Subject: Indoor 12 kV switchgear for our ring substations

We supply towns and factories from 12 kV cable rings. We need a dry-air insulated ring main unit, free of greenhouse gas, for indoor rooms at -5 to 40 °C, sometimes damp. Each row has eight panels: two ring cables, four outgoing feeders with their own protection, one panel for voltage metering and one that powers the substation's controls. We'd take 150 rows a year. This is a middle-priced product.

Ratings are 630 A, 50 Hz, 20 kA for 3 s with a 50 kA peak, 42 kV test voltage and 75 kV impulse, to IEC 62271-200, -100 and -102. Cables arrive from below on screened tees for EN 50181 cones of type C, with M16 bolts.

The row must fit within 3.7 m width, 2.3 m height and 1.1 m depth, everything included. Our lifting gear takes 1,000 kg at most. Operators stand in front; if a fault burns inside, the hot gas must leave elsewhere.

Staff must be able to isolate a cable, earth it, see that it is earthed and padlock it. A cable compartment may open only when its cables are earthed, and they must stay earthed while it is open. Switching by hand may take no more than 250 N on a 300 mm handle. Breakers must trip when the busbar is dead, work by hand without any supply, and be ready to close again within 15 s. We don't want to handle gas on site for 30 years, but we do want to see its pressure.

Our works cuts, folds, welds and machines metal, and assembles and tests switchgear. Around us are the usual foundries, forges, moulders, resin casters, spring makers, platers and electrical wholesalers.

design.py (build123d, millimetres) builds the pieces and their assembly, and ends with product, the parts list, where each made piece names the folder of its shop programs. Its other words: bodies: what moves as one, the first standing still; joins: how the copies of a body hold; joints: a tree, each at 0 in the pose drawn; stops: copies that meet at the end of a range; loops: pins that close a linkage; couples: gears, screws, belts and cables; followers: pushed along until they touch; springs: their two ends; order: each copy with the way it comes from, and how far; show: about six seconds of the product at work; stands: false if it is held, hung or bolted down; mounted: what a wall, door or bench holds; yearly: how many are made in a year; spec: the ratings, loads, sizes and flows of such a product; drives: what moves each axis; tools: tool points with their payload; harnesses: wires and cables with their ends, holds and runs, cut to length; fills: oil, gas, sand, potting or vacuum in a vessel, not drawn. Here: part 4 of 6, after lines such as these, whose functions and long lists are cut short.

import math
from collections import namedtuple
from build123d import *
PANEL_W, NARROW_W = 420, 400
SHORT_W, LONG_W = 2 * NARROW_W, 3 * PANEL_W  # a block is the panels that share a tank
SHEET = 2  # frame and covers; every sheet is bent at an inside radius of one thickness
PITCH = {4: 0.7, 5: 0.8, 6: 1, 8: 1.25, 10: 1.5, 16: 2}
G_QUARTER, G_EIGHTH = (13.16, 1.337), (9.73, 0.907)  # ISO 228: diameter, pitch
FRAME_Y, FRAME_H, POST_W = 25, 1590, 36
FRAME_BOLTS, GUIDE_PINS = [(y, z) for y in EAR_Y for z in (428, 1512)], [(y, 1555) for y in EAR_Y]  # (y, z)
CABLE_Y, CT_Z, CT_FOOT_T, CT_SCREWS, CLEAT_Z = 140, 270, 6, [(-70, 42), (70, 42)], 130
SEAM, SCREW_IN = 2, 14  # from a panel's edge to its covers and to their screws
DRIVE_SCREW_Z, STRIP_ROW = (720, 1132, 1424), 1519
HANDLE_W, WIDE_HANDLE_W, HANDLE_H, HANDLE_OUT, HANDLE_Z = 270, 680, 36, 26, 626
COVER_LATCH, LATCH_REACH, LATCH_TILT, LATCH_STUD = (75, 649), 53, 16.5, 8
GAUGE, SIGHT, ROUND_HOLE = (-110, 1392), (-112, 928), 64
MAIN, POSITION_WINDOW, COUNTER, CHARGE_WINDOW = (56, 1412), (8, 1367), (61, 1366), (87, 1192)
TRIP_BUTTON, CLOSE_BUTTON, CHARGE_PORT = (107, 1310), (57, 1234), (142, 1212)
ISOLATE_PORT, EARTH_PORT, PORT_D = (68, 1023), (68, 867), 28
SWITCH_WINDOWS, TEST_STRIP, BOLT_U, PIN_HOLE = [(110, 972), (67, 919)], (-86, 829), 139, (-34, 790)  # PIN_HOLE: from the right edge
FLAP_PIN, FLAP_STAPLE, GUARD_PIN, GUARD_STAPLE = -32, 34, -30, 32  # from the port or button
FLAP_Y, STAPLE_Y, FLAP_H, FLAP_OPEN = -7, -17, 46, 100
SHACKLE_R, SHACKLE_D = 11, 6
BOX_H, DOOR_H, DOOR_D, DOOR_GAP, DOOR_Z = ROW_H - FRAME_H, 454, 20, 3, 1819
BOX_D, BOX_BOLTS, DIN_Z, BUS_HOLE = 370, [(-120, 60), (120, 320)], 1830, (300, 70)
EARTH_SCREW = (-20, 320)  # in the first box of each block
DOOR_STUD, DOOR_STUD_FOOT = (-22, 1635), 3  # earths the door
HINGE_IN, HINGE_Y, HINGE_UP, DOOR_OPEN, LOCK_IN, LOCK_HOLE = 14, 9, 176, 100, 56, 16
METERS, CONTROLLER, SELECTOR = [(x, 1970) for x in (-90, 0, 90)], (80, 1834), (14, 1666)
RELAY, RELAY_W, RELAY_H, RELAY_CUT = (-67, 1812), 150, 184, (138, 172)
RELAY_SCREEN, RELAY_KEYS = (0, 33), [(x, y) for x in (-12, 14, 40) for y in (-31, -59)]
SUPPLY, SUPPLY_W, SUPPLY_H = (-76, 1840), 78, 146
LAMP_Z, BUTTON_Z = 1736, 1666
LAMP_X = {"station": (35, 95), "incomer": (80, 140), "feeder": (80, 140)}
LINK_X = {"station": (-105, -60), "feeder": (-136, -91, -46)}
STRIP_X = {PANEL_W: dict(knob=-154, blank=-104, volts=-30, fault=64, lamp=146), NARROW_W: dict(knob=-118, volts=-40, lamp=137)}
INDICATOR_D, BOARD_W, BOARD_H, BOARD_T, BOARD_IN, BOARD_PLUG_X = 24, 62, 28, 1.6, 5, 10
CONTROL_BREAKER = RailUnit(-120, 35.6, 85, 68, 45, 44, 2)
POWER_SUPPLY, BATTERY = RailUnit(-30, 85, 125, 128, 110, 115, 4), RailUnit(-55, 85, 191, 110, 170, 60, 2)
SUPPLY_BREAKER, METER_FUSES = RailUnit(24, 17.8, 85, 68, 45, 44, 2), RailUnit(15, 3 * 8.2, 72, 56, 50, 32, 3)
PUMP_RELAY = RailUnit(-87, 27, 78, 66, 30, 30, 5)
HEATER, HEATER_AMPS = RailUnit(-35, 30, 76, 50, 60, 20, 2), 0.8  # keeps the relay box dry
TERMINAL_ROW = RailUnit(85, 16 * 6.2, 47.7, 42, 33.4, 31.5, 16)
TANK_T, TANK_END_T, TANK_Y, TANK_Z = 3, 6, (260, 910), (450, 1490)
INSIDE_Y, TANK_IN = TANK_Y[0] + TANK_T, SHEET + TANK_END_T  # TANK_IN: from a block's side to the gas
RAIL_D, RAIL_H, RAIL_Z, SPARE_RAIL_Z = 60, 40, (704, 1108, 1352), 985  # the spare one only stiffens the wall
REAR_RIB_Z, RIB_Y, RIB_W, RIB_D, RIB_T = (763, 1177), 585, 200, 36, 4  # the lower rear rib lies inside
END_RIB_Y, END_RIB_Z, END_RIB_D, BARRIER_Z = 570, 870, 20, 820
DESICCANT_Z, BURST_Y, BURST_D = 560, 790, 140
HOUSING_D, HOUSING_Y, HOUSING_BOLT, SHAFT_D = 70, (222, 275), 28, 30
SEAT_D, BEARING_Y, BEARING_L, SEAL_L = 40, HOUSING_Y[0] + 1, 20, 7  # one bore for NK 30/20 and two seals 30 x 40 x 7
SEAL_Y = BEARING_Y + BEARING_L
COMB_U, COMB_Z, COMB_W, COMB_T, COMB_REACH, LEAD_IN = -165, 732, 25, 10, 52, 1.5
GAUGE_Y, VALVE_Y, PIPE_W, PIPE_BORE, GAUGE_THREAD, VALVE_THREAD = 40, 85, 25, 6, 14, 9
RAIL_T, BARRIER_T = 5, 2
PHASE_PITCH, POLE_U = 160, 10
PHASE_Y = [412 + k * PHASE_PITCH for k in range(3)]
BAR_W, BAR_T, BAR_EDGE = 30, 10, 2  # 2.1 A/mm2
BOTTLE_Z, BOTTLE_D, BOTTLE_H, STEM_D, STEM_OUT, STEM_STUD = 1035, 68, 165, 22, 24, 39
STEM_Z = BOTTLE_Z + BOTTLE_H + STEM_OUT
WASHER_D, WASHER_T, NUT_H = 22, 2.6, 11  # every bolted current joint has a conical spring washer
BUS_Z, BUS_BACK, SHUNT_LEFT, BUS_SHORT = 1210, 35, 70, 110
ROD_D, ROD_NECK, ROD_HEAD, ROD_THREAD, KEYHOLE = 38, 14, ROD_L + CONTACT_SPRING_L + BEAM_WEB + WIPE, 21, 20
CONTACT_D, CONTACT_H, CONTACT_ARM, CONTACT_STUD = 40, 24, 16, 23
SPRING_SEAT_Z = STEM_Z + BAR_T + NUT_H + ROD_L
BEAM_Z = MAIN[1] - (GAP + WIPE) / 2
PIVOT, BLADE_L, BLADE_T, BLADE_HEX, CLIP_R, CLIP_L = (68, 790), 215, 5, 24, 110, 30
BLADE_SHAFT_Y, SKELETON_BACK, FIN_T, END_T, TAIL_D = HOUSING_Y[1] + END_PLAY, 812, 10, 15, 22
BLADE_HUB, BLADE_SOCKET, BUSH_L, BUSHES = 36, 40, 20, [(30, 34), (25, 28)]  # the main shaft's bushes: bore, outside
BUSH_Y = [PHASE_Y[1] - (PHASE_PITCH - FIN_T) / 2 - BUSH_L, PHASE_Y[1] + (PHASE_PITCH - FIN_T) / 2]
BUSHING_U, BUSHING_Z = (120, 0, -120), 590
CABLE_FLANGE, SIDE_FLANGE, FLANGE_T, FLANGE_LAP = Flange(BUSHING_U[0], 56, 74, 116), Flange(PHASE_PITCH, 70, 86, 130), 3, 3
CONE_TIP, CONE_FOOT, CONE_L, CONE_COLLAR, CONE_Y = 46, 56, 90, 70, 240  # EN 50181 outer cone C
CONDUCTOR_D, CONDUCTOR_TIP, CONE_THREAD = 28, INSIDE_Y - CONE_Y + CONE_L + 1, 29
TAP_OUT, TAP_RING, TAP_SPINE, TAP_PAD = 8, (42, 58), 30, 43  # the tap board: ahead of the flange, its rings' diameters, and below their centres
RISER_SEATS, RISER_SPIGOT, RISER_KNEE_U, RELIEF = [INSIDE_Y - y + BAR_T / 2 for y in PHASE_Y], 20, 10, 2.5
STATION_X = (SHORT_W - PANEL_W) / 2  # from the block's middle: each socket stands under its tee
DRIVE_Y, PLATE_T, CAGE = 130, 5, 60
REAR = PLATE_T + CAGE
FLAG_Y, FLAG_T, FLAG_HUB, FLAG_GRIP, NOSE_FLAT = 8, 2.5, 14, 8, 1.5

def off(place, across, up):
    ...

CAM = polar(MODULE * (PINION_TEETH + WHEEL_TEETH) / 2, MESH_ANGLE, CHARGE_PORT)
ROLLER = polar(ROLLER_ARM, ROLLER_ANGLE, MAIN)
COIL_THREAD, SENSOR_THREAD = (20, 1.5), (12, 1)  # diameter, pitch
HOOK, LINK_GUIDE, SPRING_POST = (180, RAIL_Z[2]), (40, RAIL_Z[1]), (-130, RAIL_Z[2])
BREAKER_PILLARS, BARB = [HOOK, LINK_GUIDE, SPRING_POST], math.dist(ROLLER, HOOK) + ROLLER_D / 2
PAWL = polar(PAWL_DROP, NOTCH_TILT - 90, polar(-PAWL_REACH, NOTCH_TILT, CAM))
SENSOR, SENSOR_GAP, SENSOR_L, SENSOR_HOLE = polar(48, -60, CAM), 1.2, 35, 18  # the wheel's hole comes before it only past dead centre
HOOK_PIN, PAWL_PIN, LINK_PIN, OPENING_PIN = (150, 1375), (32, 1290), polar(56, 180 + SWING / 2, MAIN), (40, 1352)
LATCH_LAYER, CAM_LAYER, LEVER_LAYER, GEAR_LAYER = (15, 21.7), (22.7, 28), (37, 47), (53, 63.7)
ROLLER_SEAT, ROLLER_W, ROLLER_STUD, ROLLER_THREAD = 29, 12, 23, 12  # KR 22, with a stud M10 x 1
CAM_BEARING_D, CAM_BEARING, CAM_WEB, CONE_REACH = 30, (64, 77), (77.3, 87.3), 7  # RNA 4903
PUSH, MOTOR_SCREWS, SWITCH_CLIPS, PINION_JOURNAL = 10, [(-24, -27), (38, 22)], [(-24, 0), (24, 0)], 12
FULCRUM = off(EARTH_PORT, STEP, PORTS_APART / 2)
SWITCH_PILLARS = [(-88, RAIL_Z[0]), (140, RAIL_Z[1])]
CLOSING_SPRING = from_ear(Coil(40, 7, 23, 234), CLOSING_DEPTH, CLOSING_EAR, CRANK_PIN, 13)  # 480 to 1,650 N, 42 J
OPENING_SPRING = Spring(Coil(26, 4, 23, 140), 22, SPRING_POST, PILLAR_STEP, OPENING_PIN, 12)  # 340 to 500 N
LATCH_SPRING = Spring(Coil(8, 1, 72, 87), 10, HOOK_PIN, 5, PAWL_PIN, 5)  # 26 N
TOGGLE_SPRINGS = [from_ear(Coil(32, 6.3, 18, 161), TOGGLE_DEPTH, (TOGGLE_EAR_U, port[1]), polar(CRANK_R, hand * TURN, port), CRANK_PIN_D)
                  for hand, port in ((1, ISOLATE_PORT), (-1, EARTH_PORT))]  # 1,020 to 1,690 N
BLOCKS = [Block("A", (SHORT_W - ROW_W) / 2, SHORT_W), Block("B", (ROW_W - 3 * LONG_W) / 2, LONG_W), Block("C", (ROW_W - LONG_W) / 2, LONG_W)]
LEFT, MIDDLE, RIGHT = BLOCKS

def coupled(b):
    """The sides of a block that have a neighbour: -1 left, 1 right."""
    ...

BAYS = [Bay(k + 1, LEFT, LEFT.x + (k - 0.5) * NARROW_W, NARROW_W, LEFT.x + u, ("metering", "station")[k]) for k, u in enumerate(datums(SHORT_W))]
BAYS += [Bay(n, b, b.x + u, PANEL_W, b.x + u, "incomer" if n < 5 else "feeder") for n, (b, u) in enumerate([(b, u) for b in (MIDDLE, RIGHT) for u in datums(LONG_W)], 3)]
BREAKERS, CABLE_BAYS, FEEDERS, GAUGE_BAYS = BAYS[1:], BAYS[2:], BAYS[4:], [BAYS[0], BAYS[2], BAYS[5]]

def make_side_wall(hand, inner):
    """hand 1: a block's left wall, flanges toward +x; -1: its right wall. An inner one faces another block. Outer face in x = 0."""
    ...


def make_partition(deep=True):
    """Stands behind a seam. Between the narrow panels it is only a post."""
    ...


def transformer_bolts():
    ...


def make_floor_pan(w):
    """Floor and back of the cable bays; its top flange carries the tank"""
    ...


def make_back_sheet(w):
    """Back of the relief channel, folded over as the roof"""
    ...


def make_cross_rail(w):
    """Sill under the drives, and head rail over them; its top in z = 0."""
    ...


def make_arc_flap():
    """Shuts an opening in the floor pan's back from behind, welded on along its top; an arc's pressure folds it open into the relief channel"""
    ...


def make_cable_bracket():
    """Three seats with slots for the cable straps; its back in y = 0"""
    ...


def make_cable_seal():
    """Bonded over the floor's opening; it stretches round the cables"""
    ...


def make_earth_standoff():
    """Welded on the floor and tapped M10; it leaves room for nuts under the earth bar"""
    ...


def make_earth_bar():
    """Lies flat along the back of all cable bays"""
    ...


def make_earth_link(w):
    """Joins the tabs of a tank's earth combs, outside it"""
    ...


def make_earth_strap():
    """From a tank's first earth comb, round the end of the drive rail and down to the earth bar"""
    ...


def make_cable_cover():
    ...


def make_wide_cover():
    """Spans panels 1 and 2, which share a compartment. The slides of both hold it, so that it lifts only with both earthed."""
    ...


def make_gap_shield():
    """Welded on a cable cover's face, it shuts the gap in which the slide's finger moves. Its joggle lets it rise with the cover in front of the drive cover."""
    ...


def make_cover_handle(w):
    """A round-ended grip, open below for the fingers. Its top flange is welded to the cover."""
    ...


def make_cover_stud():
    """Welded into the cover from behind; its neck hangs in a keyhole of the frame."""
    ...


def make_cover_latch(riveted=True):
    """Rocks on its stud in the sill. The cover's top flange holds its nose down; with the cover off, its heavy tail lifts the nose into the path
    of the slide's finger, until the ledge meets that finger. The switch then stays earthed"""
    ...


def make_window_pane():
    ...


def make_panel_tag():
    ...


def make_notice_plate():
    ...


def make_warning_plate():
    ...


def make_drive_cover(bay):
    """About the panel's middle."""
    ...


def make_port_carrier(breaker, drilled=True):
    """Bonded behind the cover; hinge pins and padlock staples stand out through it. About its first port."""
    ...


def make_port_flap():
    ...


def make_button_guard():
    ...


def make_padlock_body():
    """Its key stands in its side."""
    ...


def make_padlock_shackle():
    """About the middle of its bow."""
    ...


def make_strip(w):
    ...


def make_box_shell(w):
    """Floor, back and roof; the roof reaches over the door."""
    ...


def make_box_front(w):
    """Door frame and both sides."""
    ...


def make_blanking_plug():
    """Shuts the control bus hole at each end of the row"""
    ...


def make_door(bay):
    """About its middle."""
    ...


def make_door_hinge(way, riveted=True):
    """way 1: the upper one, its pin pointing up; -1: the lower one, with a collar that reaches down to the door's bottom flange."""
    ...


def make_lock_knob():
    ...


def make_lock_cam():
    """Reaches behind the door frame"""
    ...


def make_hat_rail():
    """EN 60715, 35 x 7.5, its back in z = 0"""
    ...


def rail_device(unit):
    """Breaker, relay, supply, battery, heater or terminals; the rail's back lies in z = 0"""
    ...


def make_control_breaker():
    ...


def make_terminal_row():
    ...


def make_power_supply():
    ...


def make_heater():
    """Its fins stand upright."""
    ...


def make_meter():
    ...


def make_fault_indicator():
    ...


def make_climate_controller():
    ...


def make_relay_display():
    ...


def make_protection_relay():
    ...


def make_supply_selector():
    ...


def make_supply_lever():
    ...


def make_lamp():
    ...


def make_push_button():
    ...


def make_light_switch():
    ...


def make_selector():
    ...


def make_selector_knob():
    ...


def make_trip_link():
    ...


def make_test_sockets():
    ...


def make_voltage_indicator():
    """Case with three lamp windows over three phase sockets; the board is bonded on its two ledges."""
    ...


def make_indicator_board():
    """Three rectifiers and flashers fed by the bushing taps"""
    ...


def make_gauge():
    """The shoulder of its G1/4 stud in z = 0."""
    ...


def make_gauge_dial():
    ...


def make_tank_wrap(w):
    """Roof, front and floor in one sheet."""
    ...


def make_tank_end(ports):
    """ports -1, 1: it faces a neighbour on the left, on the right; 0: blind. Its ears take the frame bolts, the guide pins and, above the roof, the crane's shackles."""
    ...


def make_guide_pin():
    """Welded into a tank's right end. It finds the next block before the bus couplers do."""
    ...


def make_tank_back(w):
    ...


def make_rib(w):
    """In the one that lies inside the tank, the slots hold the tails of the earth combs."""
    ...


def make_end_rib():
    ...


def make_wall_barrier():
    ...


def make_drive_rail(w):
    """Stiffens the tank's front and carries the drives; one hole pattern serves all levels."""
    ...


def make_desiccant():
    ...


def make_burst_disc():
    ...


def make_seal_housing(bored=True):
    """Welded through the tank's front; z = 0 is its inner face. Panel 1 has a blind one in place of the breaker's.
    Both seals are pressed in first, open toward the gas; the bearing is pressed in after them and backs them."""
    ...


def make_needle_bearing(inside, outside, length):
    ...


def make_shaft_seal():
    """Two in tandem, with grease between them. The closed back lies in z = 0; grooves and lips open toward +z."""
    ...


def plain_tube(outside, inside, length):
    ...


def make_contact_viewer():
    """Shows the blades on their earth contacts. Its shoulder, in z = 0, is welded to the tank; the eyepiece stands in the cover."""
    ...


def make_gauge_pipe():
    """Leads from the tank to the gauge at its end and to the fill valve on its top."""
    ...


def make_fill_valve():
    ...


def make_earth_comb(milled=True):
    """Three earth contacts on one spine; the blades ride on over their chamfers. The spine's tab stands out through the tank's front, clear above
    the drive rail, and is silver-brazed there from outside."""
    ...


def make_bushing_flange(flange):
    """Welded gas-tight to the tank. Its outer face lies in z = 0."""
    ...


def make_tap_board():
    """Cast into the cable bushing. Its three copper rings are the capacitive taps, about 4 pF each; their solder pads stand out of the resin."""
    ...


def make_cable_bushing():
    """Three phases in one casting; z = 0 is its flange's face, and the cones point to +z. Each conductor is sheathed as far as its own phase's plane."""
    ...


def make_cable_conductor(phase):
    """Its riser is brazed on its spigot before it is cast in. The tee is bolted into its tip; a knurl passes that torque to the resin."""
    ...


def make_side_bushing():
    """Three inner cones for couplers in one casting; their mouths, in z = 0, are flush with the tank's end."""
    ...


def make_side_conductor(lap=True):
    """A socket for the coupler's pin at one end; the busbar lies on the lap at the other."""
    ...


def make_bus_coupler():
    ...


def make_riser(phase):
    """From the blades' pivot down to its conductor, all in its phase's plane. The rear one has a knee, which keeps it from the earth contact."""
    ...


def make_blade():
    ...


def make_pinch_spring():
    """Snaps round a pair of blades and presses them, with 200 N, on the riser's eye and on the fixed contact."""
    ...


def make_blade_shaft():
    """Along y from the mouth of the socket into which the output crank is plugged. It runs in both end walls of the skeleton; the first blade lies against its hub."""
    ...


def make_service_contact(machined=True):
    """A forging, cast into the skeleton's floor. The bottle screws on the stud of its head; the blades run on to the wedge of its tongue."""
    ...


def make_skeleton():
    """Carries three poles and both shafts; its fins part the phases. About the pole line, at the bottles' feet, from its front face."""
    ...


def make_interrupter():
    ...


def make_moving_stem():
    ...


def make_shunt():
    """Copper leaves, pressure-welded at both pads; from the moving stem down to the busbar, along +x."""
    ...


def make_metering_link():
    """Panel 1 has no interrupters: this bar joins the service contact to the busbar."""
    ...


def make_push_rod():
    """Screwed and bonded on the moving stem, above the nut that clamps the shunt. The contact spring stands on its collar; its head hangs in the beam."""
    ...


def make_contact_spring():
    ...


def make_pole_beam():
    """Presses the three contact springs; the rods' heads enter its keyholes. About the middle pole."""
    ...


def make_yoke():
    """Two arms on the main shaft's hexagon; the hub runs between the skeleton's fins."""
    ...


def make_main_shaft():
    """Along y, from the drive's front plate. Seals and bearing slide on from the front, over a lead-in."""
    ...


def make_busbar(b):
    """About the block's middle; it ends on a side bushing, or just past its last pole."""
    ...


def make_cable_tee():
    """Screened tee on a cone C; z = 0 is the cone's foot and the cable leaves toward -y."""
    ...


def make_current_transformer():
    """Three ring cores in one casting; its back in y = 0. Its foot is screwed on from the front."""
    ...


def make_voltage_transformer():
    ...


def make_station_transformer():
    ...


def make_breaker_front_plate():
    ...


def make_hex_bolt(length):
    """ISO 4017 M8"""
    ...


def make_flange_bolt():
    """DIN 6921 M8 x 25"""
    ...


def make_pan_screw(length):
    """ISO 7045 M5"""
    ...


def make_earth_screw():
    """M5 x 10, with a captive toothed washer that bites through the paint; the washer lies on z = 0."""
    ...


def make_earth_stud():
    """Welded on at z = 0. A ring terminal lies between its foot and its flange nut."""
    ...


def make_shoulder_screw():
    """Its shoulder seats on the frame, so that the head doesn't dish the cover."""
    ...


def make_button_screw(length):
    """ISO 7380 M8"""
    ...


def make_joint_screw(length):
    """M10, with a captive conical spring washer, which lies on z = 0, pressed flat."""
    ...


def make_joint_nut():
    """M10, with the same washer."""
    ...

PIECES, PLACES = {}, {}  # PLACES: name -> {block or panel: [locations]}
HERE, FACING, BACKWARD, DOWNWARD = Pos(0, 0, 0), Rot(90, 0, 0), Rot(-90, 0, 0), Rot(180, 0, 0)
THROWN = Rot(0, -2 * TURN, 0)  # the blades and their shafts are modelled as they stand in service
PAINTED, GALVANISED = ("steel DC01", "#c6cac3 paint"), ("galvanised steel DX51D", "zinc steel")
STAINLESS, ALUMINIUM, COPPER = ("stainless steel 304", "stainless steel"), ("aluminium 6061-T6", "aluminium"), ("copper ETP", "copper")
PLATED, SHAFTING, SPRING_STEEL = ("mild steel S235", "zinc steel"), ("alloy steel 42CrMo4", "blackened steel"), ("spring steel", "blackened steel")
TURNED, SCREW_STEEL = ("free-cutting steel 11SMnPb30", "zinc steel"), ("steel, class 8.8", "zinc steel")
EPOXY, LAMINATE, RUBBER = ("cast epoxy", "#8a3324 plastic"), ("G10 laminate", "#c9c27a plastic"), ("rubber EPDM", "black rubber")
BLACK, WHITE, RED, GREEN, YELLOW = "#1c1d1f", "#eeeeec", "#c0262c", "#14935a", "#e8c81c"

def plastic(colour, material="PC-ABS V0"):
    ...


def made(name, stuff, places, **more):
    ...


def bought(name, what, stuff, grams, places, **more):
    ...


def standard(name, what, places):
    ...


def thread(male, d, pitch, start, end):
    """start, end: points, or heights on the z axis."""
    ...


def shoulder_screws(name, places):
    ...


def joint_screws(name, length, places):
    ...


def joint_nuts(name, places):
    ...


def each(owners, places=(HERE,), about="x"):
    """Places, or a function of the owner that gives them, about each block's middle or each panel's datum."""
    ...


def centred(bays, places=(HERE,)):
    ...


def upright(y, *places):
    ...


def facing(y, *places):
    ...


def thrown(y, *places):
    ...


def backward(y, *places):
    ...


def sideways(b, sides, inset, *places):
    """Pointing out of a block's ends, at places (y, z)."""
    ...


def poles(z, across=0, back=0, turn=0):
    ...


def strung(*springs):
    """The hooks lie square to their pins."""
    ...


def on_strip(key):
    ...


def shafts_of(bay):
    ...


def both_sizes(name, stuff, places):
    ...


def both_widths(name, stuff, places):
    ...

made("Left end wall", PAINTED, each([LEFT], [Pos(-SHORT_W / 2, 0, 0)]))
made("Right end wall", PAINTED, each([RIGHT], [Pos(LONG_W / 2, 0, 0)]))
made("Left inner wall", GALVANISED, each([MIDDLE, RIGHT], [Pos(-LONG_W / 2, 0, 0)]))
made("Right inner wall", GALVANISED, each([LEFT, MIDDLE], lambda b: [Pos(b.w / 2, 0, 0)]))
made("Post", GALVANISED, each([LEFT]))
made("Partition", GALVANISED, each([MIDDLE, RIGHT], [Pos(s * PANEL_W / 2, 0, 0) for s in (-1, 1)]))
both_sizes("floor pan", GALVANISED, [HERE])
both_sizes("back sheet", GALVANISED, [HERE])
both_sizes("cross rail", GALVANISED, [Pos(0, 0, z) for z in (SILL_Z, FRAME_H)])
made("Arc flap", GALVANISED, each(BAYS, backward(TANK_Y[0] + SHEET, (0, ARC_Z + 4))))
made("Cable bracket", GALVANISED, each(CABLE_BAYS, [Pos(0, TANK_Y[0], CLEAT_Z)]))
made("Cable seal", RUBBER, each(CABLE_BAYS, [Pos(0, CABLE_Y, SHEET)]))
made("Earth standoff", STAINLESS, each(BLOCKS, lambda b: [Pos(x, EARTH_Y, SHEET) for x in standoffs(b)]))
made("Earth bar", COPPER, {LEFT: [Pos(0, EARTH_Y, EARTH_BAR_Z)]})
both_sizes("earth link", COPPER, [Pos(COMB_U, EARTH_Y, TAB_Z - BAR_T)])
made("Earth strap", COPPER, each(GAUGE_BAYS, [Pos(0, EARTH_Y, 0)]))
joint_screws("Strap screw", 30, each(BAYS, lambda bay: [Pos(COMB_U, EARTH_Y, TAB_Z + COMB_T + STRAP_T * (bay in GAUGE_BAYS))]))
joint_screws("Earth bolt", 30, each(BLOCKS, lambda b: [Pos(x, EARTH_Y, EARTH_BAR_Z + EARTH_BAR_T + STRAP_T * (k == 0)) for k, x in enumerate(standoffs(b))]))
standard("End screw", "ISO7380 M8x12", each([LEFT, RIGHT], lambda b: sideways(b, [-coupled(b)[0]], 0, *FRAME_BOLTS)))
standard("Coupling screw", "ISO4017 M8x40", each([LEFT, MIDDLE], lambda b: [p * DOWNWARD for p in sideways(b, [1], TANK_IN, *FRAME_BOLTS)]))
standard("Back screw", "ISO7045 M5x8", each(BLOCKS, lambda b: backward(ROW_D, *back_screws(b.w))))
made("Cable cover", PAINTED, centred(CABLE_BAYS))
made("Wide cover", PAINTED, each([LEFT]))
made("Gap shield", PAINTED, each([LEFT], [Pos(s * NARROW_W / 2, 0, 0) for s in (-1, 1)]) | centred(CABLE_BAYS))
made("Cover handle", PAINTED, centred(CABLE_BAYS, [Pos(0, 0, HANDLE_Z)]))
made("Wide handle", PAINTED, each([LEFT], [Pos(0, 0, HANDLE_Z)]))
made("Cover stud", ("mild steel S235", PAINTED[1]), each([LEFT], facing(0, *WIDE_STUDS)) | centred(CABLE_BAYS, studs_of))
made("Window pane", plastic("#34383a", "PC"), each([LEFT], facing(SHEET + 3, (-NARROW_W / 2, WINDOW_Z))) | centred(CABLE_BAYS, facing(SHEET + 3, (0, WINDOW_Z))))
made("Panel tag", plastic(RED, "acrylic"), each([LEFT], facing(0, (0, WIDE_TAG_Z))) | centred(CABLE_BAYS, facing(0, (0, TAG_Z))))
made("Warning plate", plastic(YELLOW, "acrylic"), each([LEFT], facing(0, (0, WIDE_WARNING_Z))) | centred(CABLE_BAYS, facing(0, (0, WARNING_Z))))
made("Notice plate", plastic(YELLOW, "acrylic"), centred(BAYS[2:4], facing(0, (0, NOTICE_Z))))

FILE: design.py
made("Cover latch", ("cast steel", "zinc steel"), each(BAYS, upright(0, COVER_LATCH)), set=True)

# ---- Drive covers
made("Metering cover", PAINTED, centred(BAYS[:1]))
made("Station cover", PAINTED, centred(BAYS[1:2]))
made("Gauge cover", PAINTED, centred(GAUGE_BAYS[1:]))
made("Drive cover", PAINTED, centred([bay for bay in CABLE_BAYS if bay not in GAUGE_BAYS]))
DRIVE_COVERS = ("Metering cover", "Station cover", "Gauge cover", "Drive cover")
shoulder_screws("Cover screw", centred(BAYS, lambda bay: facing(0, *[(s * (bay.w / 2 - SCREW_IN), z) for s in (-1, 1) for z in (*DRIVE_SCREW_Z, STRIP_ROW)])))
made("Switch port carrier", plastic("#7a4a22"), each(BAYS, upright(0, ISOLATE_PORT)))
made("Breaker port carrier", plastic("#6c6e6c"), each(BREAKERS, upright(0, CHARGE_PORT)))
made("Port flap", plastic("#ebe7d8"), each(BAYS, lambda bay: upright(FLAP_Y, *[off(p, FLAP_PIN, 0) for p in [EARTH_PORT, ISOLATE_PORT] + [CHARGE_PORT] * (bay in BREAKERS)])))
made("Button guard", plastic(WHITE), each(BREAKERS, upright(FLAP_Y, *[off(p, GUARD_PIN, 0) for p in (TRIP_BUTTON, CLOSE_BUTTON)])))
BOW = off(EARTH_PORT, FLAP_STAPLE, -SHACKLE_R - 1)
bought("Padlock body", "brass padlock 38 mm", ("brass C360", "brass"), 130, each(CABLE_BAYS, upright(STAPLE_Y, off(BOW, 0, -17))))
bought("Padlock shackle", "brass padlock 38 mm", ("steel C45", "chrome"), 20, each(CABLE_BAYS, upright(STAPLE_Y, BOW)))
bought("Test sockets", "voltage test socket strip 4 mm, 3 way", plastic(WHITE), 45, each(BAYS[1:2], facing(0, TEST_STRIP)))

# ---- Indicator strips
both_widths("strip", PAINTED, [Pos(0, 0, STRIP_ROW)])
bought("Light switch", "22 mm rotary switch, 2 positions, 24 V 6 A", plastic(BLACK), 38, centred(BAYS, on_strip("knob")))
bought("White lamp", "22 mm LED pilot lamp 24 V, white", plastic(WHITE), 20, centred(BAYS, on_strip("lamp")))
made("Voltage indicator", plastic(BLACK), centred(BAYS, on_strip("volts")))
made("Indicator board", ("FR4", "green plastic"), centred(BAYS, lambda bay: facing(BOARD_IN + BOARD_T, (STRIP_X[bay.w]["volts"], STRIP_ROW))))
bought("Fault indicator", "short-circuit and earth-fault indicator 96 x 48, 24 V 1 W", plastic(BLACK), 180, centred(CABLE_BAYS, on_strip("fault")))

# ---- Relay boxes
both_widths("box shell", PAINTED, [Pos(0, 0, FRAME_H)])
both_widths("box front", PAINTED, [Pos(0, 0, FRAME_H)])
standard("Box screw", "ISO7045 M5x10", centred(BAYS, [Pos(x, y, FRAME_H + SHEET) for x, y in BOX_BOLTS]))
bought("Earth screw", "earthing screw M5 x 10 with captive toothed lock washer, DIN 6900", SCREW_STEEL, 3.5, centred(GAUGE_BAYS, [Pos(*EARTH_SCREW, FRAME_H + SHEET)]),
       threads=[thread(True, 5, PITCH[5], 0, -9)])
bought("Blanking plug", "snap-in blanking plug 40", plastic("#8d9092", "PA6"), 6, centred([BAYS[0], BAYS[-1]], lambda bay: sideways(bay, [-coupled(bay.block)[0]], 0.5, off(BUS_HOLE, 0, FRAME_H))))
made("Hat rail", GALVANISED, centred(BAYS, facing(BOX_D - SHEET, (0, DIN_Z))))
bought("Control breaker", "miniature circuit breaker 2 pole C6 for DIN rail", plastic(WHITE), 135, centred(BAYS, facing(BOX_D - SHEET, (CONTROL_BREAKER.u, DIN_Z))))
bought("Terminal row", "row of 16 feed-through terminals 4 mm2 for DIN rail, bridged 1-2, 3-4 and 14-16", plastic("#8d9092", "PA6"), 140, centred(BAYS, facing(BOX_D - SHEET, (TERMINAL_ROW.u, DIN_Z))))
bought("Power supply", "DIN rail DC UPS 230 V to 24 V 20 A, with battery charger", ALUMINIUM, 1039, centred(BAYS[1:2], facing(BOX_D - SHEET, (POWER_SUPPLY.u, DIN_Z))))
bought("Battery", "lead-acid battery module 24 V 3.4 Ah with 20 A fuse, for DIN rail", plastic("#55585a", "ABS"), 3300, centred(BAYS[:1], facing(BOX_D - SHEET, (BATTERY.u, DIN_Z))))
bought("Supply breaker", "miniature circuit breaker 1 pole and neutral C4, 230 V, for DIN rail", plastic(WHITE), 110, centred(BAYS[1:2], facing(BOX_D - SHEET, (SUPPLY_BREAKER.u, DIN_Z))))
bought("Meter fuses", "row of 3 fuse terminals with 1 A fuses, for DIN rail", plastic(BLACK, "PA6"), 55, centred(BAYS[:1], facing(BOX_D - SHEET, (METER_FUSES.u, DIN_Z))))
bought("Anti-pump relay", "change-over relay 24 V 16 A on a DIN rail socket", plastic("#3c6fb0", "PA6"), 70, centred(BREAKERS, facing(BOX_D - SHEET, (PUMP_RELAY.u, DIN_Z))))
bought("Heater", "self-limiting PTC enclosure heater 24 V 20 W with thermal fuse, for DIN rail", ALUMINIUM, 160, centred(CABLE_BAYS, facing(BOX_D - SHEET, (HEATER.u, DIN_Z))))
RAIL_DEVICES = ("Control breaker", "Terminal row", "Power supply", "Battery", "Supply breaker", "Meter fuses", "Anti-pump relay", "Heater")
DOORS = ("Metering door", "Station door", "Incomer door", "Feeder door")
for door in DOORS:
    made(door, PAINTED, centred([bay for bay in BAYS if bay.kind in door.lower()], [Pos(0, 0, DOOR_Z)]))
bought("Earth stud", "earthing weld stud M5 x 10 with contact foot and serrated flange nut", ("mild steel S235", "steel"), 6, centred(BAYS, backward(SHEET, DOOR_STUD)))
made("Upper hinge", ("cast steel", "black paint"), centred(BAYS, lambda bay: [Pos(HINGE_IN - bay.w / 2, HINGE_Y, DOOR_Z + HINGE_UP)]), set=True)
made("Lower hinge", ("cast steel", "black paint"), centred(BAYS, lambda bay: [Pos(HINGE_IN - bay.w / 2, HINGE_Y, DOOR_Z - HINGE_UP)]), set=True)
made("Lock knob", plastic(BLACK, "PA6-GF30"), centred(BAYS, lambda bay: facing(0, (bay.w / 2 - LOCK_IN, DOOR_Z))))
made("Lock cam", plastic(BLACK, "PA6-GF30"), PLACES["Lock knob"])
bought("Voltmeter", "moving-iron panel meter 48 x 48, 100 V", plastic(WHITE), 85, centred(BAYS[:1], facing(0, *METERS)))
bought("Ammeter", "moving-iron panel meter 48 x 48, 5 A", plastic(WHITE), 85, centred(CABLE_BAYS, facing(0, *METERS)))
bought("Climate controller", "temperature and humidity controller 48 x 48, 24 V 2 W", plastic("#38393b"), 120, centred(CABLE_BAYS, facing(0, CONTROLLER)))
bought("Selector", "cam switch local-remote 48 x 48, 24 V 10 A", plastic("#d9dbd8"), 85, centred(CABLE_BAYS, facing(0, SELECTOR)))
bought("Selector knob", "cam switch local-remote 48 x 48, 24 V 10 A", plastic(BLACK), 10, PLACES["Selector"])
bought("Protection relay", "feeder protection relay, 24 V 8 W", plastic("#e4e6ec"), 1600, centred(FEEDERS, facing(0, RELAY)))
bought("Relay display", "feeder protection relay, 24 V 8 W", ("soda-lime glass", "#93a79c plastic"), 20, centred(FEEDERS, facing(-14, off(RELAY, *RELAY_SCREEN))))
bought("Supply selector", "change-over switch with voltage display, 230 V 20 A", plastic("#3c9fd0"), 380, centred(BAYS[1:2], facing(0, SUPPLY)))
bought("Supply lever", "change-over switch with voltage display, 230 V 20 A", plastic("#4a4d50"), 18, centred(BAYS[1:2], facing(-8, off(SUPPLY, 0, -28))))
for colour, finish, k in (("Red", RED, 0), ("Green", GREEN, 1)):
    bought(colour + " lamp", f"22 mm LED pilot lamp 24 V, {colour.lower()}", plastic(finish), 20, centred(BREAKERS, lambda bay: facing(0, (LAMP_X[bay.kind][k], LAMP_Z))))
    bought(colour + " button", f"22 mm push button 24 V 10 A, {colour.lower()}", plastic(finish), 32, centred(BREAKERS, lambda bay: facing(0, (LAMP_X[bay.kind][1 - k], BUTTON_Z))))
bought("Trip link", "trip circuit isolating link 24 V 10 A", plastic("#d9a82a"), 22, centred(BAYS[1:2] + FEEDERS, lambda bay: facing(0, *[(x, BUTTON_Z) for x in LINK_X[bay.kind]])))
DOOR_DEVICES = ("Voltmeter", "Ammeter", "Climate controller", "Selector", "Protection relay", "Supply selector", "Red lamp", "Green lamp", "Red button", "Green button", "Trip link")
DEVICE_FRONTS = ("Selector knob", "Relay display", "Supply lever")
STRIP_DEVICES = ("Light switch", "White lamp", "Voltage indicator", "Fault indicator")

# ---- Tanks
both_sizes("tank wrap", STAINLESS, [HERE])
both_sizes("tank back", STAINLESS, [Pos(0, TANK_Y[1], 0)])
made("Blind tank end", STAINLESS, each([LEFT, RIGHT], lambda b: [Pos(coupled(b)[0] * (SHEET + TANK_END_T / 2 - b.w / 2), 0, 0)]))
made("Left tank end", STAINLESS, each([MIDDLE, RIGHT], [Pos(SHEET + TANK_END_T / 2 - LONG_W / 2, 0, 0)]))
made("Right tank end", STAINLESS, each([LEFT, MIDDLE], lambda b: [Pos(b.w / 2 - SHEET - TANK_END_T / 2, 0, 0)]))
made("Guide pin", STAINLESS, each([LEFT, MIDDLE], lambda b: sideways(b, [1], TANK_IN, *GUIDE_PINS)))
both_sizes("rib", STAINLESS, [Pos(0, RIB_Y, TANK_Z[1]), Pos(0, RIB_Y, TANK_Z[0]) * DOWNWARD, *facing(TANK_Y[1] - TANK_T, (0, REAR_RIB_Z[0])), *backward(TANK_Y[1], (0, REAR_RIB_Z[1]))])
made("End rib", STAINLESS, each(BLOCKS, lambda b: [p * DOWNWARD for p in sideways(b, (-1, 1), TANK_IN, (END_RIB_Y, END_RIB_Z))]))
made("Wall barrier", plastic("#b5372c", "GPO-3 laminate"), each(BLOCKS, lambda b: sideways(b, (-1, 1), TANK_IN + END_RIB_D + BARRIER_T, (END_RIB_Y, BARRIER_Z))))
both_sizes("drive rail", STAINLESS, [Pos(0, TANK_Y[0] - RAIL_D, z) for z in (*RAIL_Z, SPARE_RAIL_Z)])
bought("Desiccant", "molecular sieve 500 g in a perforated can", STAINLESS, 640, each(BLOCKS, backward(TANK_Y[1] - TANK_T, (0, DESICCANT_Z))))
bought("Burst disc", "scored rupture disc 140 mm, 0.1 MPa over the air outside", STAINLESS, 83, each(BLOCKS, [Pos(0, BURST_Y, TANK_Z[0])]))
made("Seal housing", STAINLESS, each(BAYS, lambda bay: facing(HOUSING_Y[1], *shafts_of(bay))))
made("Blind housing", STAINLESS, each(BAYS[:1], facing(HOUSING_Y[1], MAIN)))
BEARING_STEEL = ("bearing steel 100Cr6", "steel")
bought("Needle bearing", "needle roller bearing NK 30/20, 30 x 40 x 20", BEARING_STEEL, 61, each(BAYS, lambda bay: backward(BEARING_Y, *shafts_of(bay))))
bought("Shaft seal", "tandem pair of rotary shaft seals 30 x 40 x 14 (each 7 wide), short-lip pressure type BAB, nbr", ("rubber NBR", "black rubber"), 14,
       each(BAYS, lambda bay: backward(SEAL_Y, *shafts_of(bay))))
bought("Contact viewer", "gas-tight wide-angle viewer for switchgear tanks, weld-in, 60 x 265", ("stainless steel 304", "black paint"), 950, each(BAYS, facing(TANK_Y[0], SIGHT)))
made("Gauge pipe", STAINLESS, each(GAUGE_BAYS, facing(TANK_Y[0], GAUGE)))
bought("Gauge", "gas density gauge 63, G1/4 back entry, 0 to 0.16 MPa", STAINLESS, 110, each(GAUGE_BAYS, facing(GAUGE_Y, GAUGE)), threads=[thread(True, *G_QUARTER, 0, -11)])
bought("Gauge dial", "gas density gauge 63, G1/4 back entry, 0 to 0.16 MPa", ("aluminium 5052-H32", "white paint"), 5, PLACES["Gauge"])
bought("Fill valve", "self-sealing gas fill valve G1/8 with cap", ("brass C360", "brass"), 48, each(GAUGE_BAYS, [Pos(GAUGE[0], VALVE_Y, GAUGE[1] + 12.5)]), threads=[thread(True, *G_EIGHTH, 0, -8)])
made("Earth comb", COPPER, each(BAYS, [Pos(COMB_U, 0, COMB_Z)]))

# ---- Bushings and busbars
CONES, BUSES, BUS_MID = [(u, BUSHING_Z) for u in BUSHING_U], [(y + BUS_BACK, BUS_Z) for y in PHASE_Y], (PHASE_Y[1] + BUS_BACK, BUS_Z)
CONDUCTORS = ("Cable conductor", "Middle conductor", "Rear conductor")
made("Cable bushing", EPOXY, each(BAYS, facing(INSIDE_Y, CONES[1])))
made("Cable flange", STAINLESS, PLACES["Cable bushing"])
made("Tap board", ("FR4", "green plastic"), each(BAYS, facing(INSIDE_Y - TAP_OUT, CONES[1])))
for name, cone in zip(CONDUCTORS, CONES):
    made(name, COPPER, each(BAYS, facing(INSIDE_Y, cone)), threads=[thread(False, 16, 2, CONDUCTOR_TIP, CONDUCTOR_TIP - CONE_THREAD)])
made("Side bushing", EPOXY, each(BLOCKS, lambda b: sideways(b, coupled(b), SHEET, BUS_MID)))
made("Side flange", STAINLESS, each(BLOCKS, lambda b: sideways(b, coupled(b), TANK_IN - FLANGE_T, BUS_MID)))
made("Side conductor", COPPER, each(BLOCKS, lambda b: sideways(b, coupled(b), SHEET, *BUSES)))
bought("Bus coupler", "plug-in busbar coupler 12 kV 630 A", ("silicone", "grey rubber"), 690, each([LEFT, MIDDLE], lambda b: sideways(b, [1], 0, *BUSES)))
BUSBARS = ("Left busbar", "Middle busbar", "Right busbar")
for name, b in zip(BUSBARS, BLOCKS):
    made(name, COPPER, each([b], [Pos(0, y, z) for y, z in BUSES]))
joint_screws("Busbar screw", 25, each(BLOCKS, lambda b: [Pos(s * (b.w / 2 - BUS_SHORT - BAR_W / 2), y, z - 1.5 * BAR_T) * DOWNWARD for s in coupled(b) for y, z in BUSES]))

# ---- Poles and blades
SHUNT_TURN = math.degrees(math.atan2(BUS_BACK, -SHUNT_LEFT))
RISERS = ("Front riser", "Middle riser", "Rear riser")
made("Skeleton", EPOXY, each(BAYS, [Pos(POLE_U, HOUSING_Y[1], BOTTLE_Z)]))
bought("Skeleton bolt", "hex flange bolt M8 x 25, class 8.8, zinc plated, DIN 6921", SCREW_STEEL, 18.7,
       each(BAYS, backward(HOUSING_Y[1] + END_T, off(PIVOT, 0, HOUSING_BOLT), off(MAIN, 0, HOUSING_BOLT))), threads=[thread(True, 8, 1.25, -2.5, -25)])
made("Service contact", COPPER, each(BAYS, poles(BOTTLE_Z)), threads=[thread(True, 10, 1.5, RELIEF, CONTACT_STUD)])
for name, y in zip(RISERS, PHASE_Y):
    made(name, COPPER, each(BAYS, upright(y, PIVOT)))
made("Blade", COPPER, each(BAYS, [Pos(PIVOT[0], y + s * (BAR_T + BLADE_T) / 2, PIVOT[1]) * THROWN for y in PHASE_Y for s in (-1, 1)]))
made("Pinch spring", ("stainless spring steel 301", "stainless steel"), each(BAYS, [Pos(PIVOT[0], y, PIVOT[1]) * THROWN * Pos(0, 0, CLIP_R) for y in PHASE_Y]), flexible=True)
made("Blade shaft", EPOXY, each(BAYS, thrown(BLADE_SHAFT_Y, PIVOT)))
INTERRUPTER = "vacuum interrupter 12 kV 630 A 20 kA, stems M10"
bought("Interrupter", INTERRUPTER, ("alumina 96", "#f1efe8 plastic"), 1352, each(BREAKERS, poles(BOTTLE_Z)), threads=[thread(False, 10, 1.5, 0, 25)])
bought("Moving stem", INTERRUPTER, COPPER, 236, PLACES["Interrupter"], threads=[thread(True, 10, 1.5, BOTTLE_H + STEM_OUT, BOTTLE_H + STEM_OUT + STEM_STUD)])
bought("Shunt", "laminated copper foil connector 30 x 10, 630 A", COPPER, 330, each(BREAKERS, poles(STEM_Z, turn=SHUNT_TURN)), flexible=True)
made("Metering link", COPPER, each(BAYS[:1], poles(BOTTLE_Z, turn=SHUNT_TURN)))
joint_nuts("Link nut", each(BAYS[:1], poles(BOTTLE_Z + BAR_T)))
joint_nuts("Stem nut", each(BREAKERS, poles(STEM_Z + BAR_T)))
joint_screws("Shunt screw", 25, each(BAYS, poles(BUS_Z + 1.5 * BAR_T, -SHUNT_LEFT, BUS_BACK)))
made("Push rod", LAMINATE, each(BREAKERS, poles(STEM_Z + BAR_T + NUT_H)), threads=[thread(False, 10, 1.5, 0, ROD_THREAD)])
made("Contact spring", SPRING_STEEL, each(BREAKERS, poles(SPRING_SEAT_Z)))
made("Pole beam", ("aluminium 7075-T6", "aluminium"), each(BREAKERS, poles(BEAM_Z)[1:2]))
made("Yoke", SHAFTING, each(BREAKERS, upright(PHASE_Y[1], MAIN)))
made("Main shaft", SHAFTING, each(BREAKERS, upright(DRIVE_Y, MAIN)))
SHAFT_BUSHES = ("Front bush", "Rear bush")

for name, (inside, outside), y, grams in zip(SHAFT_BUSHES, BUSHES, BUSH_Y, (30, 19)):
    bought(name, f"wrapped composite bush {inside} x {outside} x {BUSH_L}", ("mild steel S235", "steel"), grams, each(BREAKERS, backward(y, MAIN)))

# ---- Cable bays
bought("Current transformer", "three-phase ring current transformer 600/5 A, with fault sensor windings", EPOXY, 5200, each(CABLE_BAYS, [Pos(0, TANK_Y[0], CT_Z)]))
standard("Transformer bolt", "ISO7045 M5x10", each(CABLE_BAYS, facing(TANK_Y[0] - CT_FOOT_T, *[off(p, 0, CT_Z) for p in CT_SCREWS])))
bought("Cable tee", "screened tee connector, cone C, 12 kV 630 A", RUBBER, 1500, each(BAYS[:2], facing(CONE_Y, *CONES)), threads=[thread(True, 16, 2, CONE_L + 1, CONE_L - 24)])
bought("Voltage transformer", "screened three-phase voltage transformer 10 kV / 100 V 90 VA, fused", EPOXY, 34000, each([LEFT], [Pos(-STATION_X, CABLE_Y, SHEET)]))
bought("Station transformer", "screened station transformer 10 kV / 230 V 1 kVA, fused", EPOXY, 36000, each([LEFT], [Pos(STATION_X, CABLE_Y, SHEET)]))
standard("Foot screw", "ISO7045 M5x8", each([LEFT], [Pos(x, y, SHEET + 6) for x, y in transformer_bolts()]))

# ---- Drives
BUTTONS = [TRIP_BUTTON, CLOSE_BUTTON]
for name, stuff, place in (("Breaker front plate", PLATED, MAIN), ("Breaker rear plate", PLATED, MAIN), ("Cam shaft", SHAFTING, CAM), ("Cam", SHAFTING, CAM),
                           ("Charging wheel", SHAFTING, CAM), ("Main lever", SHAFTING, MAIN), ("Trip hook", SHAFTING, HOOK),
                           ("Closing pawl", SHAFTING, PAWL), ("Interlock link", PLATED, LINK_PIN)):
    made(name, stuff, each(BREAKERS, upright(DRIVE_Y, place)))
made("Pillar", TURNED, each(BAYS, lambda bay: upright(DRIVE_Y, *SWITCH_PILLARS, *BREAKER_PILLARS * (bay in BREAKERS))))
standard("Drive bolt", "ISO4017 M8x80", {bay: [p * FACING for p in places] for bay, places in PLACES["Pillar"].items()})
bought("Cam bearing", "needle roller bearing RNA 4903, 22 x 30 x 13", BEARING_STEEL, 22, each(BREAKERS, backward(DRIVE_Y + CAM_BEARING[0], CAM)))
bought("Roller", "stud-type track roller KR 22, 22 x 12, stud M10 x 1", BEARING_STEEL, 45, each(BREAKERS, upright(DRIVE_Y, ROLLER)),
       threads=[thread(True, 10, 1, *[(0, ROLLER_SEAT + ROLLER_STUD - y, 0) for y in (ROLLER_THREAD, 0)])])
made("Buffer", ("rubber NBR", "black rubber"), each(BREAKERS, facing(DRIVE_Y + CAGE, HOOK)))
MOTOR = "worm gear motor 24 V 70 W, 10 N m at 30 rpm, with run input, running output, freewheel and pinion m2 z17"
bought("Charging motor", MOTOR, ALUMINIUM, 1150, each(BREAKERS, upright(DRIVE_Y, CHARGE_PORT)))
bought("Motor shaft", MOTOR, ("steel C45", "steel"), 320, PLACES["Charging motor"])
standard("Motor screw", "ISO7045 M5x10", each(BREAKERS, facing(DRIVE_Y - 5, *[off(CHARGE_PORT, *p) for p in MOTOR_SCREWS])))
SOLENOID = "release solenoid 24 V 200 W, 10 mm stroke, with return spring, hand button and a break contact 24 V 10 A that opens with the stroke"
bought("Release coil", SOLENOID, PLATED, 330, each(BREAKERS, upright(DRIVE_Y, *BUTTONS)), threads=[thread(True, *COIL_THREAD, (0, 0, 0), (0, PLATE_T, 0))])
bought("Plunger", SOLENOID, PLATED, 100, each(BREAKERS, facing(DRIVE_Y, *BUTTONS)))
bought("Auxiliary switch", "rotary auxiliary switch 4 NO 4 NC with counter, 24 V 10 A", plastic(BLACK), 320, each(BREAKERS, upright(DRIVE_Y, MAIN)))
bought("Charge sensor", "short inductive sensor M12 x 1, 24 V, side lead", ("brass C360", "chrome"), 25, each(BREAKERS, backward(DRIVE_Y + GEAR_LAYER[1] + SENSOR_GAP, SENSOR)),
       threads=[thread(True, *SENSOR_THREAD, 0, REAR + PLATE_T - GEAR_LAYER[1] - SENSOR_GAP)])
made("Position flag", plastic(WHITE, "PA6"), each(BREAKERS, upright(FLAG_Y, MAIN)))
made("Charge flag", plastic("#e0951c", "PA6"), each(BREAKERS, upright(FLAG_Y, PAWL)))
made("Switch front plate", PLATED, each(BAYS, upright(DRIVE_Y, PIVOT)))
made("Switch rear plate", PLATED, PLACES["Switch front plate"])
made("Switch slide", PLATED, PLACES["Switch front plate"])
made("Floating lever", SHAFTING, each(BAYS, upright(DRIVE_Y, FULCRUM)))
made("Output crank", SHAFTING, each(BAYS, thrown(DRIVE_Y, PIVOT)))
made("Disconnector crank", SHAFTING, each(BAYS, upright(DRIVE_Y, ISOLATE_PORT)))
made("Earthing crank", SHAFTING, each(BAYS, upright(DRIVE_Y, EARTH_PORT)))
CRANKS = ("Disconnector crank", "Earthing crank")
made("Closing spring", SPRING_STEEL, each(BREAKERS, strung(CLOSING_SPRING)))
made("Opening spring", SPRING_STEEL, each(BREAKERS, strung(OPENING_SPRING)))
made("Latch spring", SPRING_STEEL, each(BREAKERS, strung(LATCH_SPRING)))
made("Toggle spring", SPRING_STEEL, each(BAYS, strung(*TOGGLE_SPRINGS)))


def copies(name, part):
    return [place * part for places in PLACES[name].values() for place in places]


if __name__ == "__main__":
    assembly = Compound(children=[
        *copies("Left end wall", make_side_wall(1, False)),  # Left end wall
        *copies("Right end wall", make_side_wall(-1, False)),  # Right end wall
        *copies("Left inner wall", make_side_wall(1, True)),  # Left inner wall
        *copies("Right inner wall", make_side_wall(-1, True)),  # Right inner wall
        *copies("Post", make_partition(False)),  # Post
        *copies("Partition", make_partition()),  # Partition
        *copies("Short floor pan", make_floor_pan(SHORT_W)),  # Short floor pan
        *copies("Long floor pan", make_floor_pan(LONG_W)),  # Long floor pan
        *copies("Short back sheet", make_back_sheet(SHORT_W)),  # Short back sheet
        *copies("Long back sheet", make_back_sheet(LONG_W)),  # Long back sheet
        *copies("Short cross rail", make_cross_rail(SHORT_W)),  # Short cross rail
        *copies("Long cross rail", make_cross_rail(LONG_W)),  # Long cross rail
        *copies("Arc flap", make_arc_flap()),  # Arc flap
        *copies("Cable bracket", make_cable_bracket()),  # Cable bracket
        *copies("Cable seal", make_cable_seal()),  # Cable seal
        *copies("Earth standoff", make_earth_standoff()),  # Earth standoff
        *copies("Earth bar", make_earth_bar()),  # Earth bar
        *copies("Short earth link", make_earth_link(SHORT_W)),  # Short earth link
        *copies("Long earth link", make_earth_link(LONG_W)),  # Long earth link
        *copies("Earth strap", make_earth_strap()),  # Earth strap
        *copies("Strap screw", make_joint_screw(30)),  # Strap screw
        *copies("Earth bolt", make_joint_screw(30)),  # Earth bolt
        *copies("End screw", make_button_screw(12)),  # End screw
        *copies("Coupling screw", make_hex_bolt(40)),  # Coupling screw
        *copies("Back screw", make_pan_screw(8)),  # Back screw
        *copies("Cable cover", make_cable_cover()),  # Cable cover
        *copies("Wide cover", make_wide_cover()),  # Wide cover
        *copies("Gap shield", make_gap_shield()),  # Gap shield
        *copies("Cover handle", make_cover_handle(HANDLE_W)),  # Cover handle
        *copies("Wide handle", make_cover_handle(WIDE_HANDLE_W)),  # Wide handle
        *copies("Cover stud", make_cover_stud()),  # Cover stud
        *copies("Window pane", make_window_pane()),  # Window pane
        *copies("Panel tag", make_panel_tag()),  # Panel tag
        *copies("Warning plate", make_warning_plate()),  # Warning plate
        *copies("Notice plate", make_notice_plate()),  # Notice plate
        *copies("Cover latch", make_cover_latch()),  # Cover latch
        *copies("Metering cover", make_drive_cover(BAYS[0])),  # Metering cover
        *copies("Station cover", make_drive_cover(BAYS[1])),  # Station cover
        *copies("Gauge cover", make_drive_cover(BAYS[2])),  # Gauge cover
        *copies("Drive cover", make_drive_cover(BAYS[3])),  # Drive cover
        *copies("Cover screw", make_shoulder_screw()),  # Cover screw
        *copies("Switch port carrier", make_port_carrier(False)),  # Switch port carrier
        *copies("Breaker port carrier", make_port_carrier(True)),  # Breaker port carrier
        *copies("Port flap", make_port_flap()),  # Port flap
        *copies("Button guard", make_button_guard()),  # Button guard
        *copies("Padlock body", make_padlock_body()),  # Padlock body
        *copies("Padlock shackle", make_padlock_shackle()),  # Padlock shackle
        *copies("Test sockets", make_test_sockets()),  # Test sockets
        *copies("Narrow strip", make_strip(NARROW_W)),  # Narrow strip
        *copies("Strip", make_strip(PANEL_W)),  # Strip
        *copies("Light switch", make_light_switch()),  # Light switch
        *copies("White lamp", make_lamp()),  # White lamp
        *copies("Voltage indicator", make_voltage_indicator()),  # Voltage indicator
        *copies("Indicator board", make_indicator_board()),  # Indicator board
        *copies("Fault indicator", make_fault_indicator()),  # Fault indicator
        *copies("Narrow box shell", make_box_shell(NARROW_W)),  # Narrow box shell
        *copies("Box shell", make_box_shell(PANEL_W)),  # Box shell
        *copies("Narrow box front", make_box_front(NARROW_W)),  # Narrow box front
        *copies("Box front", make_box_front(PANEL_W)),  # Box front
        *copies("Box screw", make_pan_screw(10)),  # Box screw
        *copies("Earth screw", make_earth_screw()),  # Earth screw
        *copies("Blanking plug", make_blanking_plug()),  # Blanking plug
        *copies("Hat rail", make_hat_rail()),  # Hat rail
        *copies("Control breaker", make_control_breaker()),  # Control breaker
        *copies("Terminal row", make_terminal_row()),  # Terminal row
        *copies("Power supply", make_power_supply()),  # Power supply
        *copies("Battery", rail_device(BATTERY)),  # Battery
        *copies("Supply breaker", rail_device(SUPPLY_BREAKER)),  # Supply breaker
        *copies("Meter fuses", rail_device(METER_FUSES)),  # Meter fuses
        *copies("Anti-pump relay", rail_device(PUMP_RELAY)),  # Anti-pump relay
        *copies("Heater", make_heater()),  # Heater
        *copies("Metering door", make_door(BAYS[0])),  # Metering door
        *copies("Station door", make_door(BAYS[1])),  # Station door
        *copies("Incomer door", make_door(BAYS[2])),  # Incomer door
        *copies("Feeder door", make_door(BAYS[4])),  # Feeder door
        *copies("Earth stud", make_earth_stud()),  # Earth stud
        *copies("Upper hinge", make_door_hinge(1)),  # Upper hinge
        *copies("Lower hinge", make_door_hinge(-1)),  # Lower hinge
        *copies("Lock knob", make_lock_knob()),  # Lock knob
        *copies("Lock cam", make_lock_cam()),  # Lock cam
        *copies("Voltmeter", make_meter()),  # Voltmeter
        *copies("Ammeter", make_meter()),  # Ammeter
        *copies("Climate controller", make_climate_controller()),  # Climate controller
        *copies("Selector", make_selector()),  # Selector
        *copies("Selector knob", make_selector_knob()),  # Selector knob
        *copies("Protection relay", make_protection_relay()),  # Protection relay
        *copies("Relay display", make_relay_display()),  # Relay display
        *copies("Supply selector", make_supply_selector()),  # Supply selector
        *copies("Supply lever", make_supply_lever()),  # Supply lever
        *copies("Red lamp", make_lamp()),  # Red lamp
        *copies("Red button", make_push_button()),  # Red button
        *copies("Green lamp", make_lamp()),  # Green lamp
        *copies("Green button", make_push_button()),  # Green button
        *copies("Trip link", make_trip_link()),  # Trip link
        *copies("Short tank wrap", make_tank_wrap(SHORT_W)),  # Short tank wrap
        *copies("Long tank wrap", make_tank_wrap(LONG_W)),  # Long tank wrap
        *copies("Short tank back", make_tank_back(SHORT_W)),  # Short tank back
        *copies("Long tank back", make_tank_back(LONG_W)),  # Long tank back
        *copies("Blind tank end", make_tank_end(0)),  # Blind tank end
        *copies("Left tank end", make_tank_end(-1)),  # Left tank end
        *copies("Right tank end", make_tank_end(1)),  # Right tank end
        *copies("Guide pin", make_guide_pin()),  # Guide pin
        *copies("Short rib", make_rib(SHORT_W)),  # Short rib
        *copies("Long rib", make_rib(LONG_W)),  # Long rib
        *copies("End rib", make_end_rib()),  # End rib
        *copies("Wall barrier", make_wall_barrier()),  # Wall barrier
        *copies("Short drive rail", make_drive_rail(SHORT_W)),  # Short drive rail
        *copies("Long drive rail", make_drive_rail(LONG_W)),  # Long drive rail
        *copies("Desiccant", make_desiccant()),  # Desiccant
        *copies("Burst disc", make_burst_disc()),  # Burst disc
        *copies("Seal housing", make_seal_housing()),  # Seal housing
        *copies("Blind housing", make_seal_housing(False)),  # Blind housing
        *copies("Needle bearing", make_needle_bearing(SHAFT_D, SEAT_D, BEARING_L)),  # Needle bearing
        *copies("Shaft seal", make_shaft_seal()),  # Shaft seal
        *copies("Contact viewer", make_contact_viewer()),  # Contact viewer
        *copies("Gauge pipe", make_gauge_pipe()),  # Gauge pipe
        *copies("Gauge", make_gauge()),  # Gauge
        *copies("Gauge dial", make_gauge_dial()),  # Gauge dial
        *copies("Fill valve", make_fill_valve()),  # Fill valve
        *copies("Earth comb", make_earth_comb()),  # Earth comb
        *copies("Cable bushing", make_cable_bushing()),  # Cable bushing
        *copies("Cable flange", make_bushing_flange(CABLE_FLANGE)),  # Cable flange
        *copies("Tap board", make_tap_board()),  # Tap board
        *copies("Cable conductor", make_cable_conductor(0)),  # Cable conductor
        *copies("Middle conductor", make_cable_conductor(1)),  # Middle conductor
        *copies("Rear conductor", make_cable_conductor(2)),  # Rear conductor
        *copies("Side bushing", make_side_bushing()),  # Side bushing
        *copies("Side flange", make_bushing_flange(SIDE_FLANGE)),  # Side flange
        *copies("Side conductor", make_side_conductor()),  # Side conductor
        *copies("Bus coupler", make_bus_coupler()),  # Bus coupler
        *copies("Left busbar", make_busbar(LEFT)),  # Left busbar
        *copies("Middle busbar", make_busbar(MIDDLE)),  # Middle busbar
        *copies("Right busbar", make_busbar(RIGHT)),  # Right busbar
        *copies("Busbar screw", make_joint_screw(25)),  # Busbar screw
        *copies("Skeleton", make_skeleton()),  # Skeleton
        *copies("Skeleton bolt", make_flange_bolt()),  # Skeleton bolt
        *copies("Service contact", make_service_contact()),  # Service contact
        *copies("Front riser", make_riser(0)),  # Front riser
        *copies("Middle riser", make_riser(1)),  # Middle riser
        *copies("Rear riser", make_riser(2)),  # Rear riser
        *copies("Blade", make_blade()),  # Blade
        *copies("Pinch spring", make_pinch_spring()),  # Pinch spring
        *copies("Blade shaft", make_blade_shaft()),  # Blade shaft
        *copies("Interrupter", make_interrupter()),  # Interrupter
        *copies("Moving stem", make_moving_stem()),  # Moving stem
        *copies("Shunt", make_shunt()),  # Shunt
        *copies("Metering link", make_metering_link()),  # Metering link
        *copies("Link nut", make_joint_nut()),  # Link nut
        *copies("Stem nut", make_joint_nut()),  # Stem nut
        *copies("Shunt screw", make_joint_screw(25)),  # Shunt screw
        *copies("Push rod", make_push_rod()),  # Push rod
        *copies("Contact spring", make_contact_spring()),  # Contact spring
        *copies("Pole beam", make_pole_beam()),  # Pole beam
        *copies("Yoke", make_yoke()),  # Yoke

        *copies("Main shaft", make_main_shaft()),  # Main shaft
        *copies("Front bush", plain_tube(*BUSHES[0][::-1], BUSH_L)),  # Front bush
        *copies("Rear bush", plain_tube(*BUSHES[1][::-1], BUSH_L)),  # Rear bush
        *copies("Current transformer", make_current_transformer()),  # Current transformer
        *copies("Transformer bolt", make_pan_screw(10)),  # Transformer bolt
        *copies("Cable tee", make_cable_tee()),  # Cable tee
        *copies("Voltage transformer", make_voltage_transformer()),  # Voltage transformer
        *copies("Station transformer", make_station_transformer()),  # Station transformer
        *copies("Foot screw", make_pan_screw(8)),  # Foot screw
        *copies("Breaker front plate", make_breaker_front_plate()),  # Breaker front plate
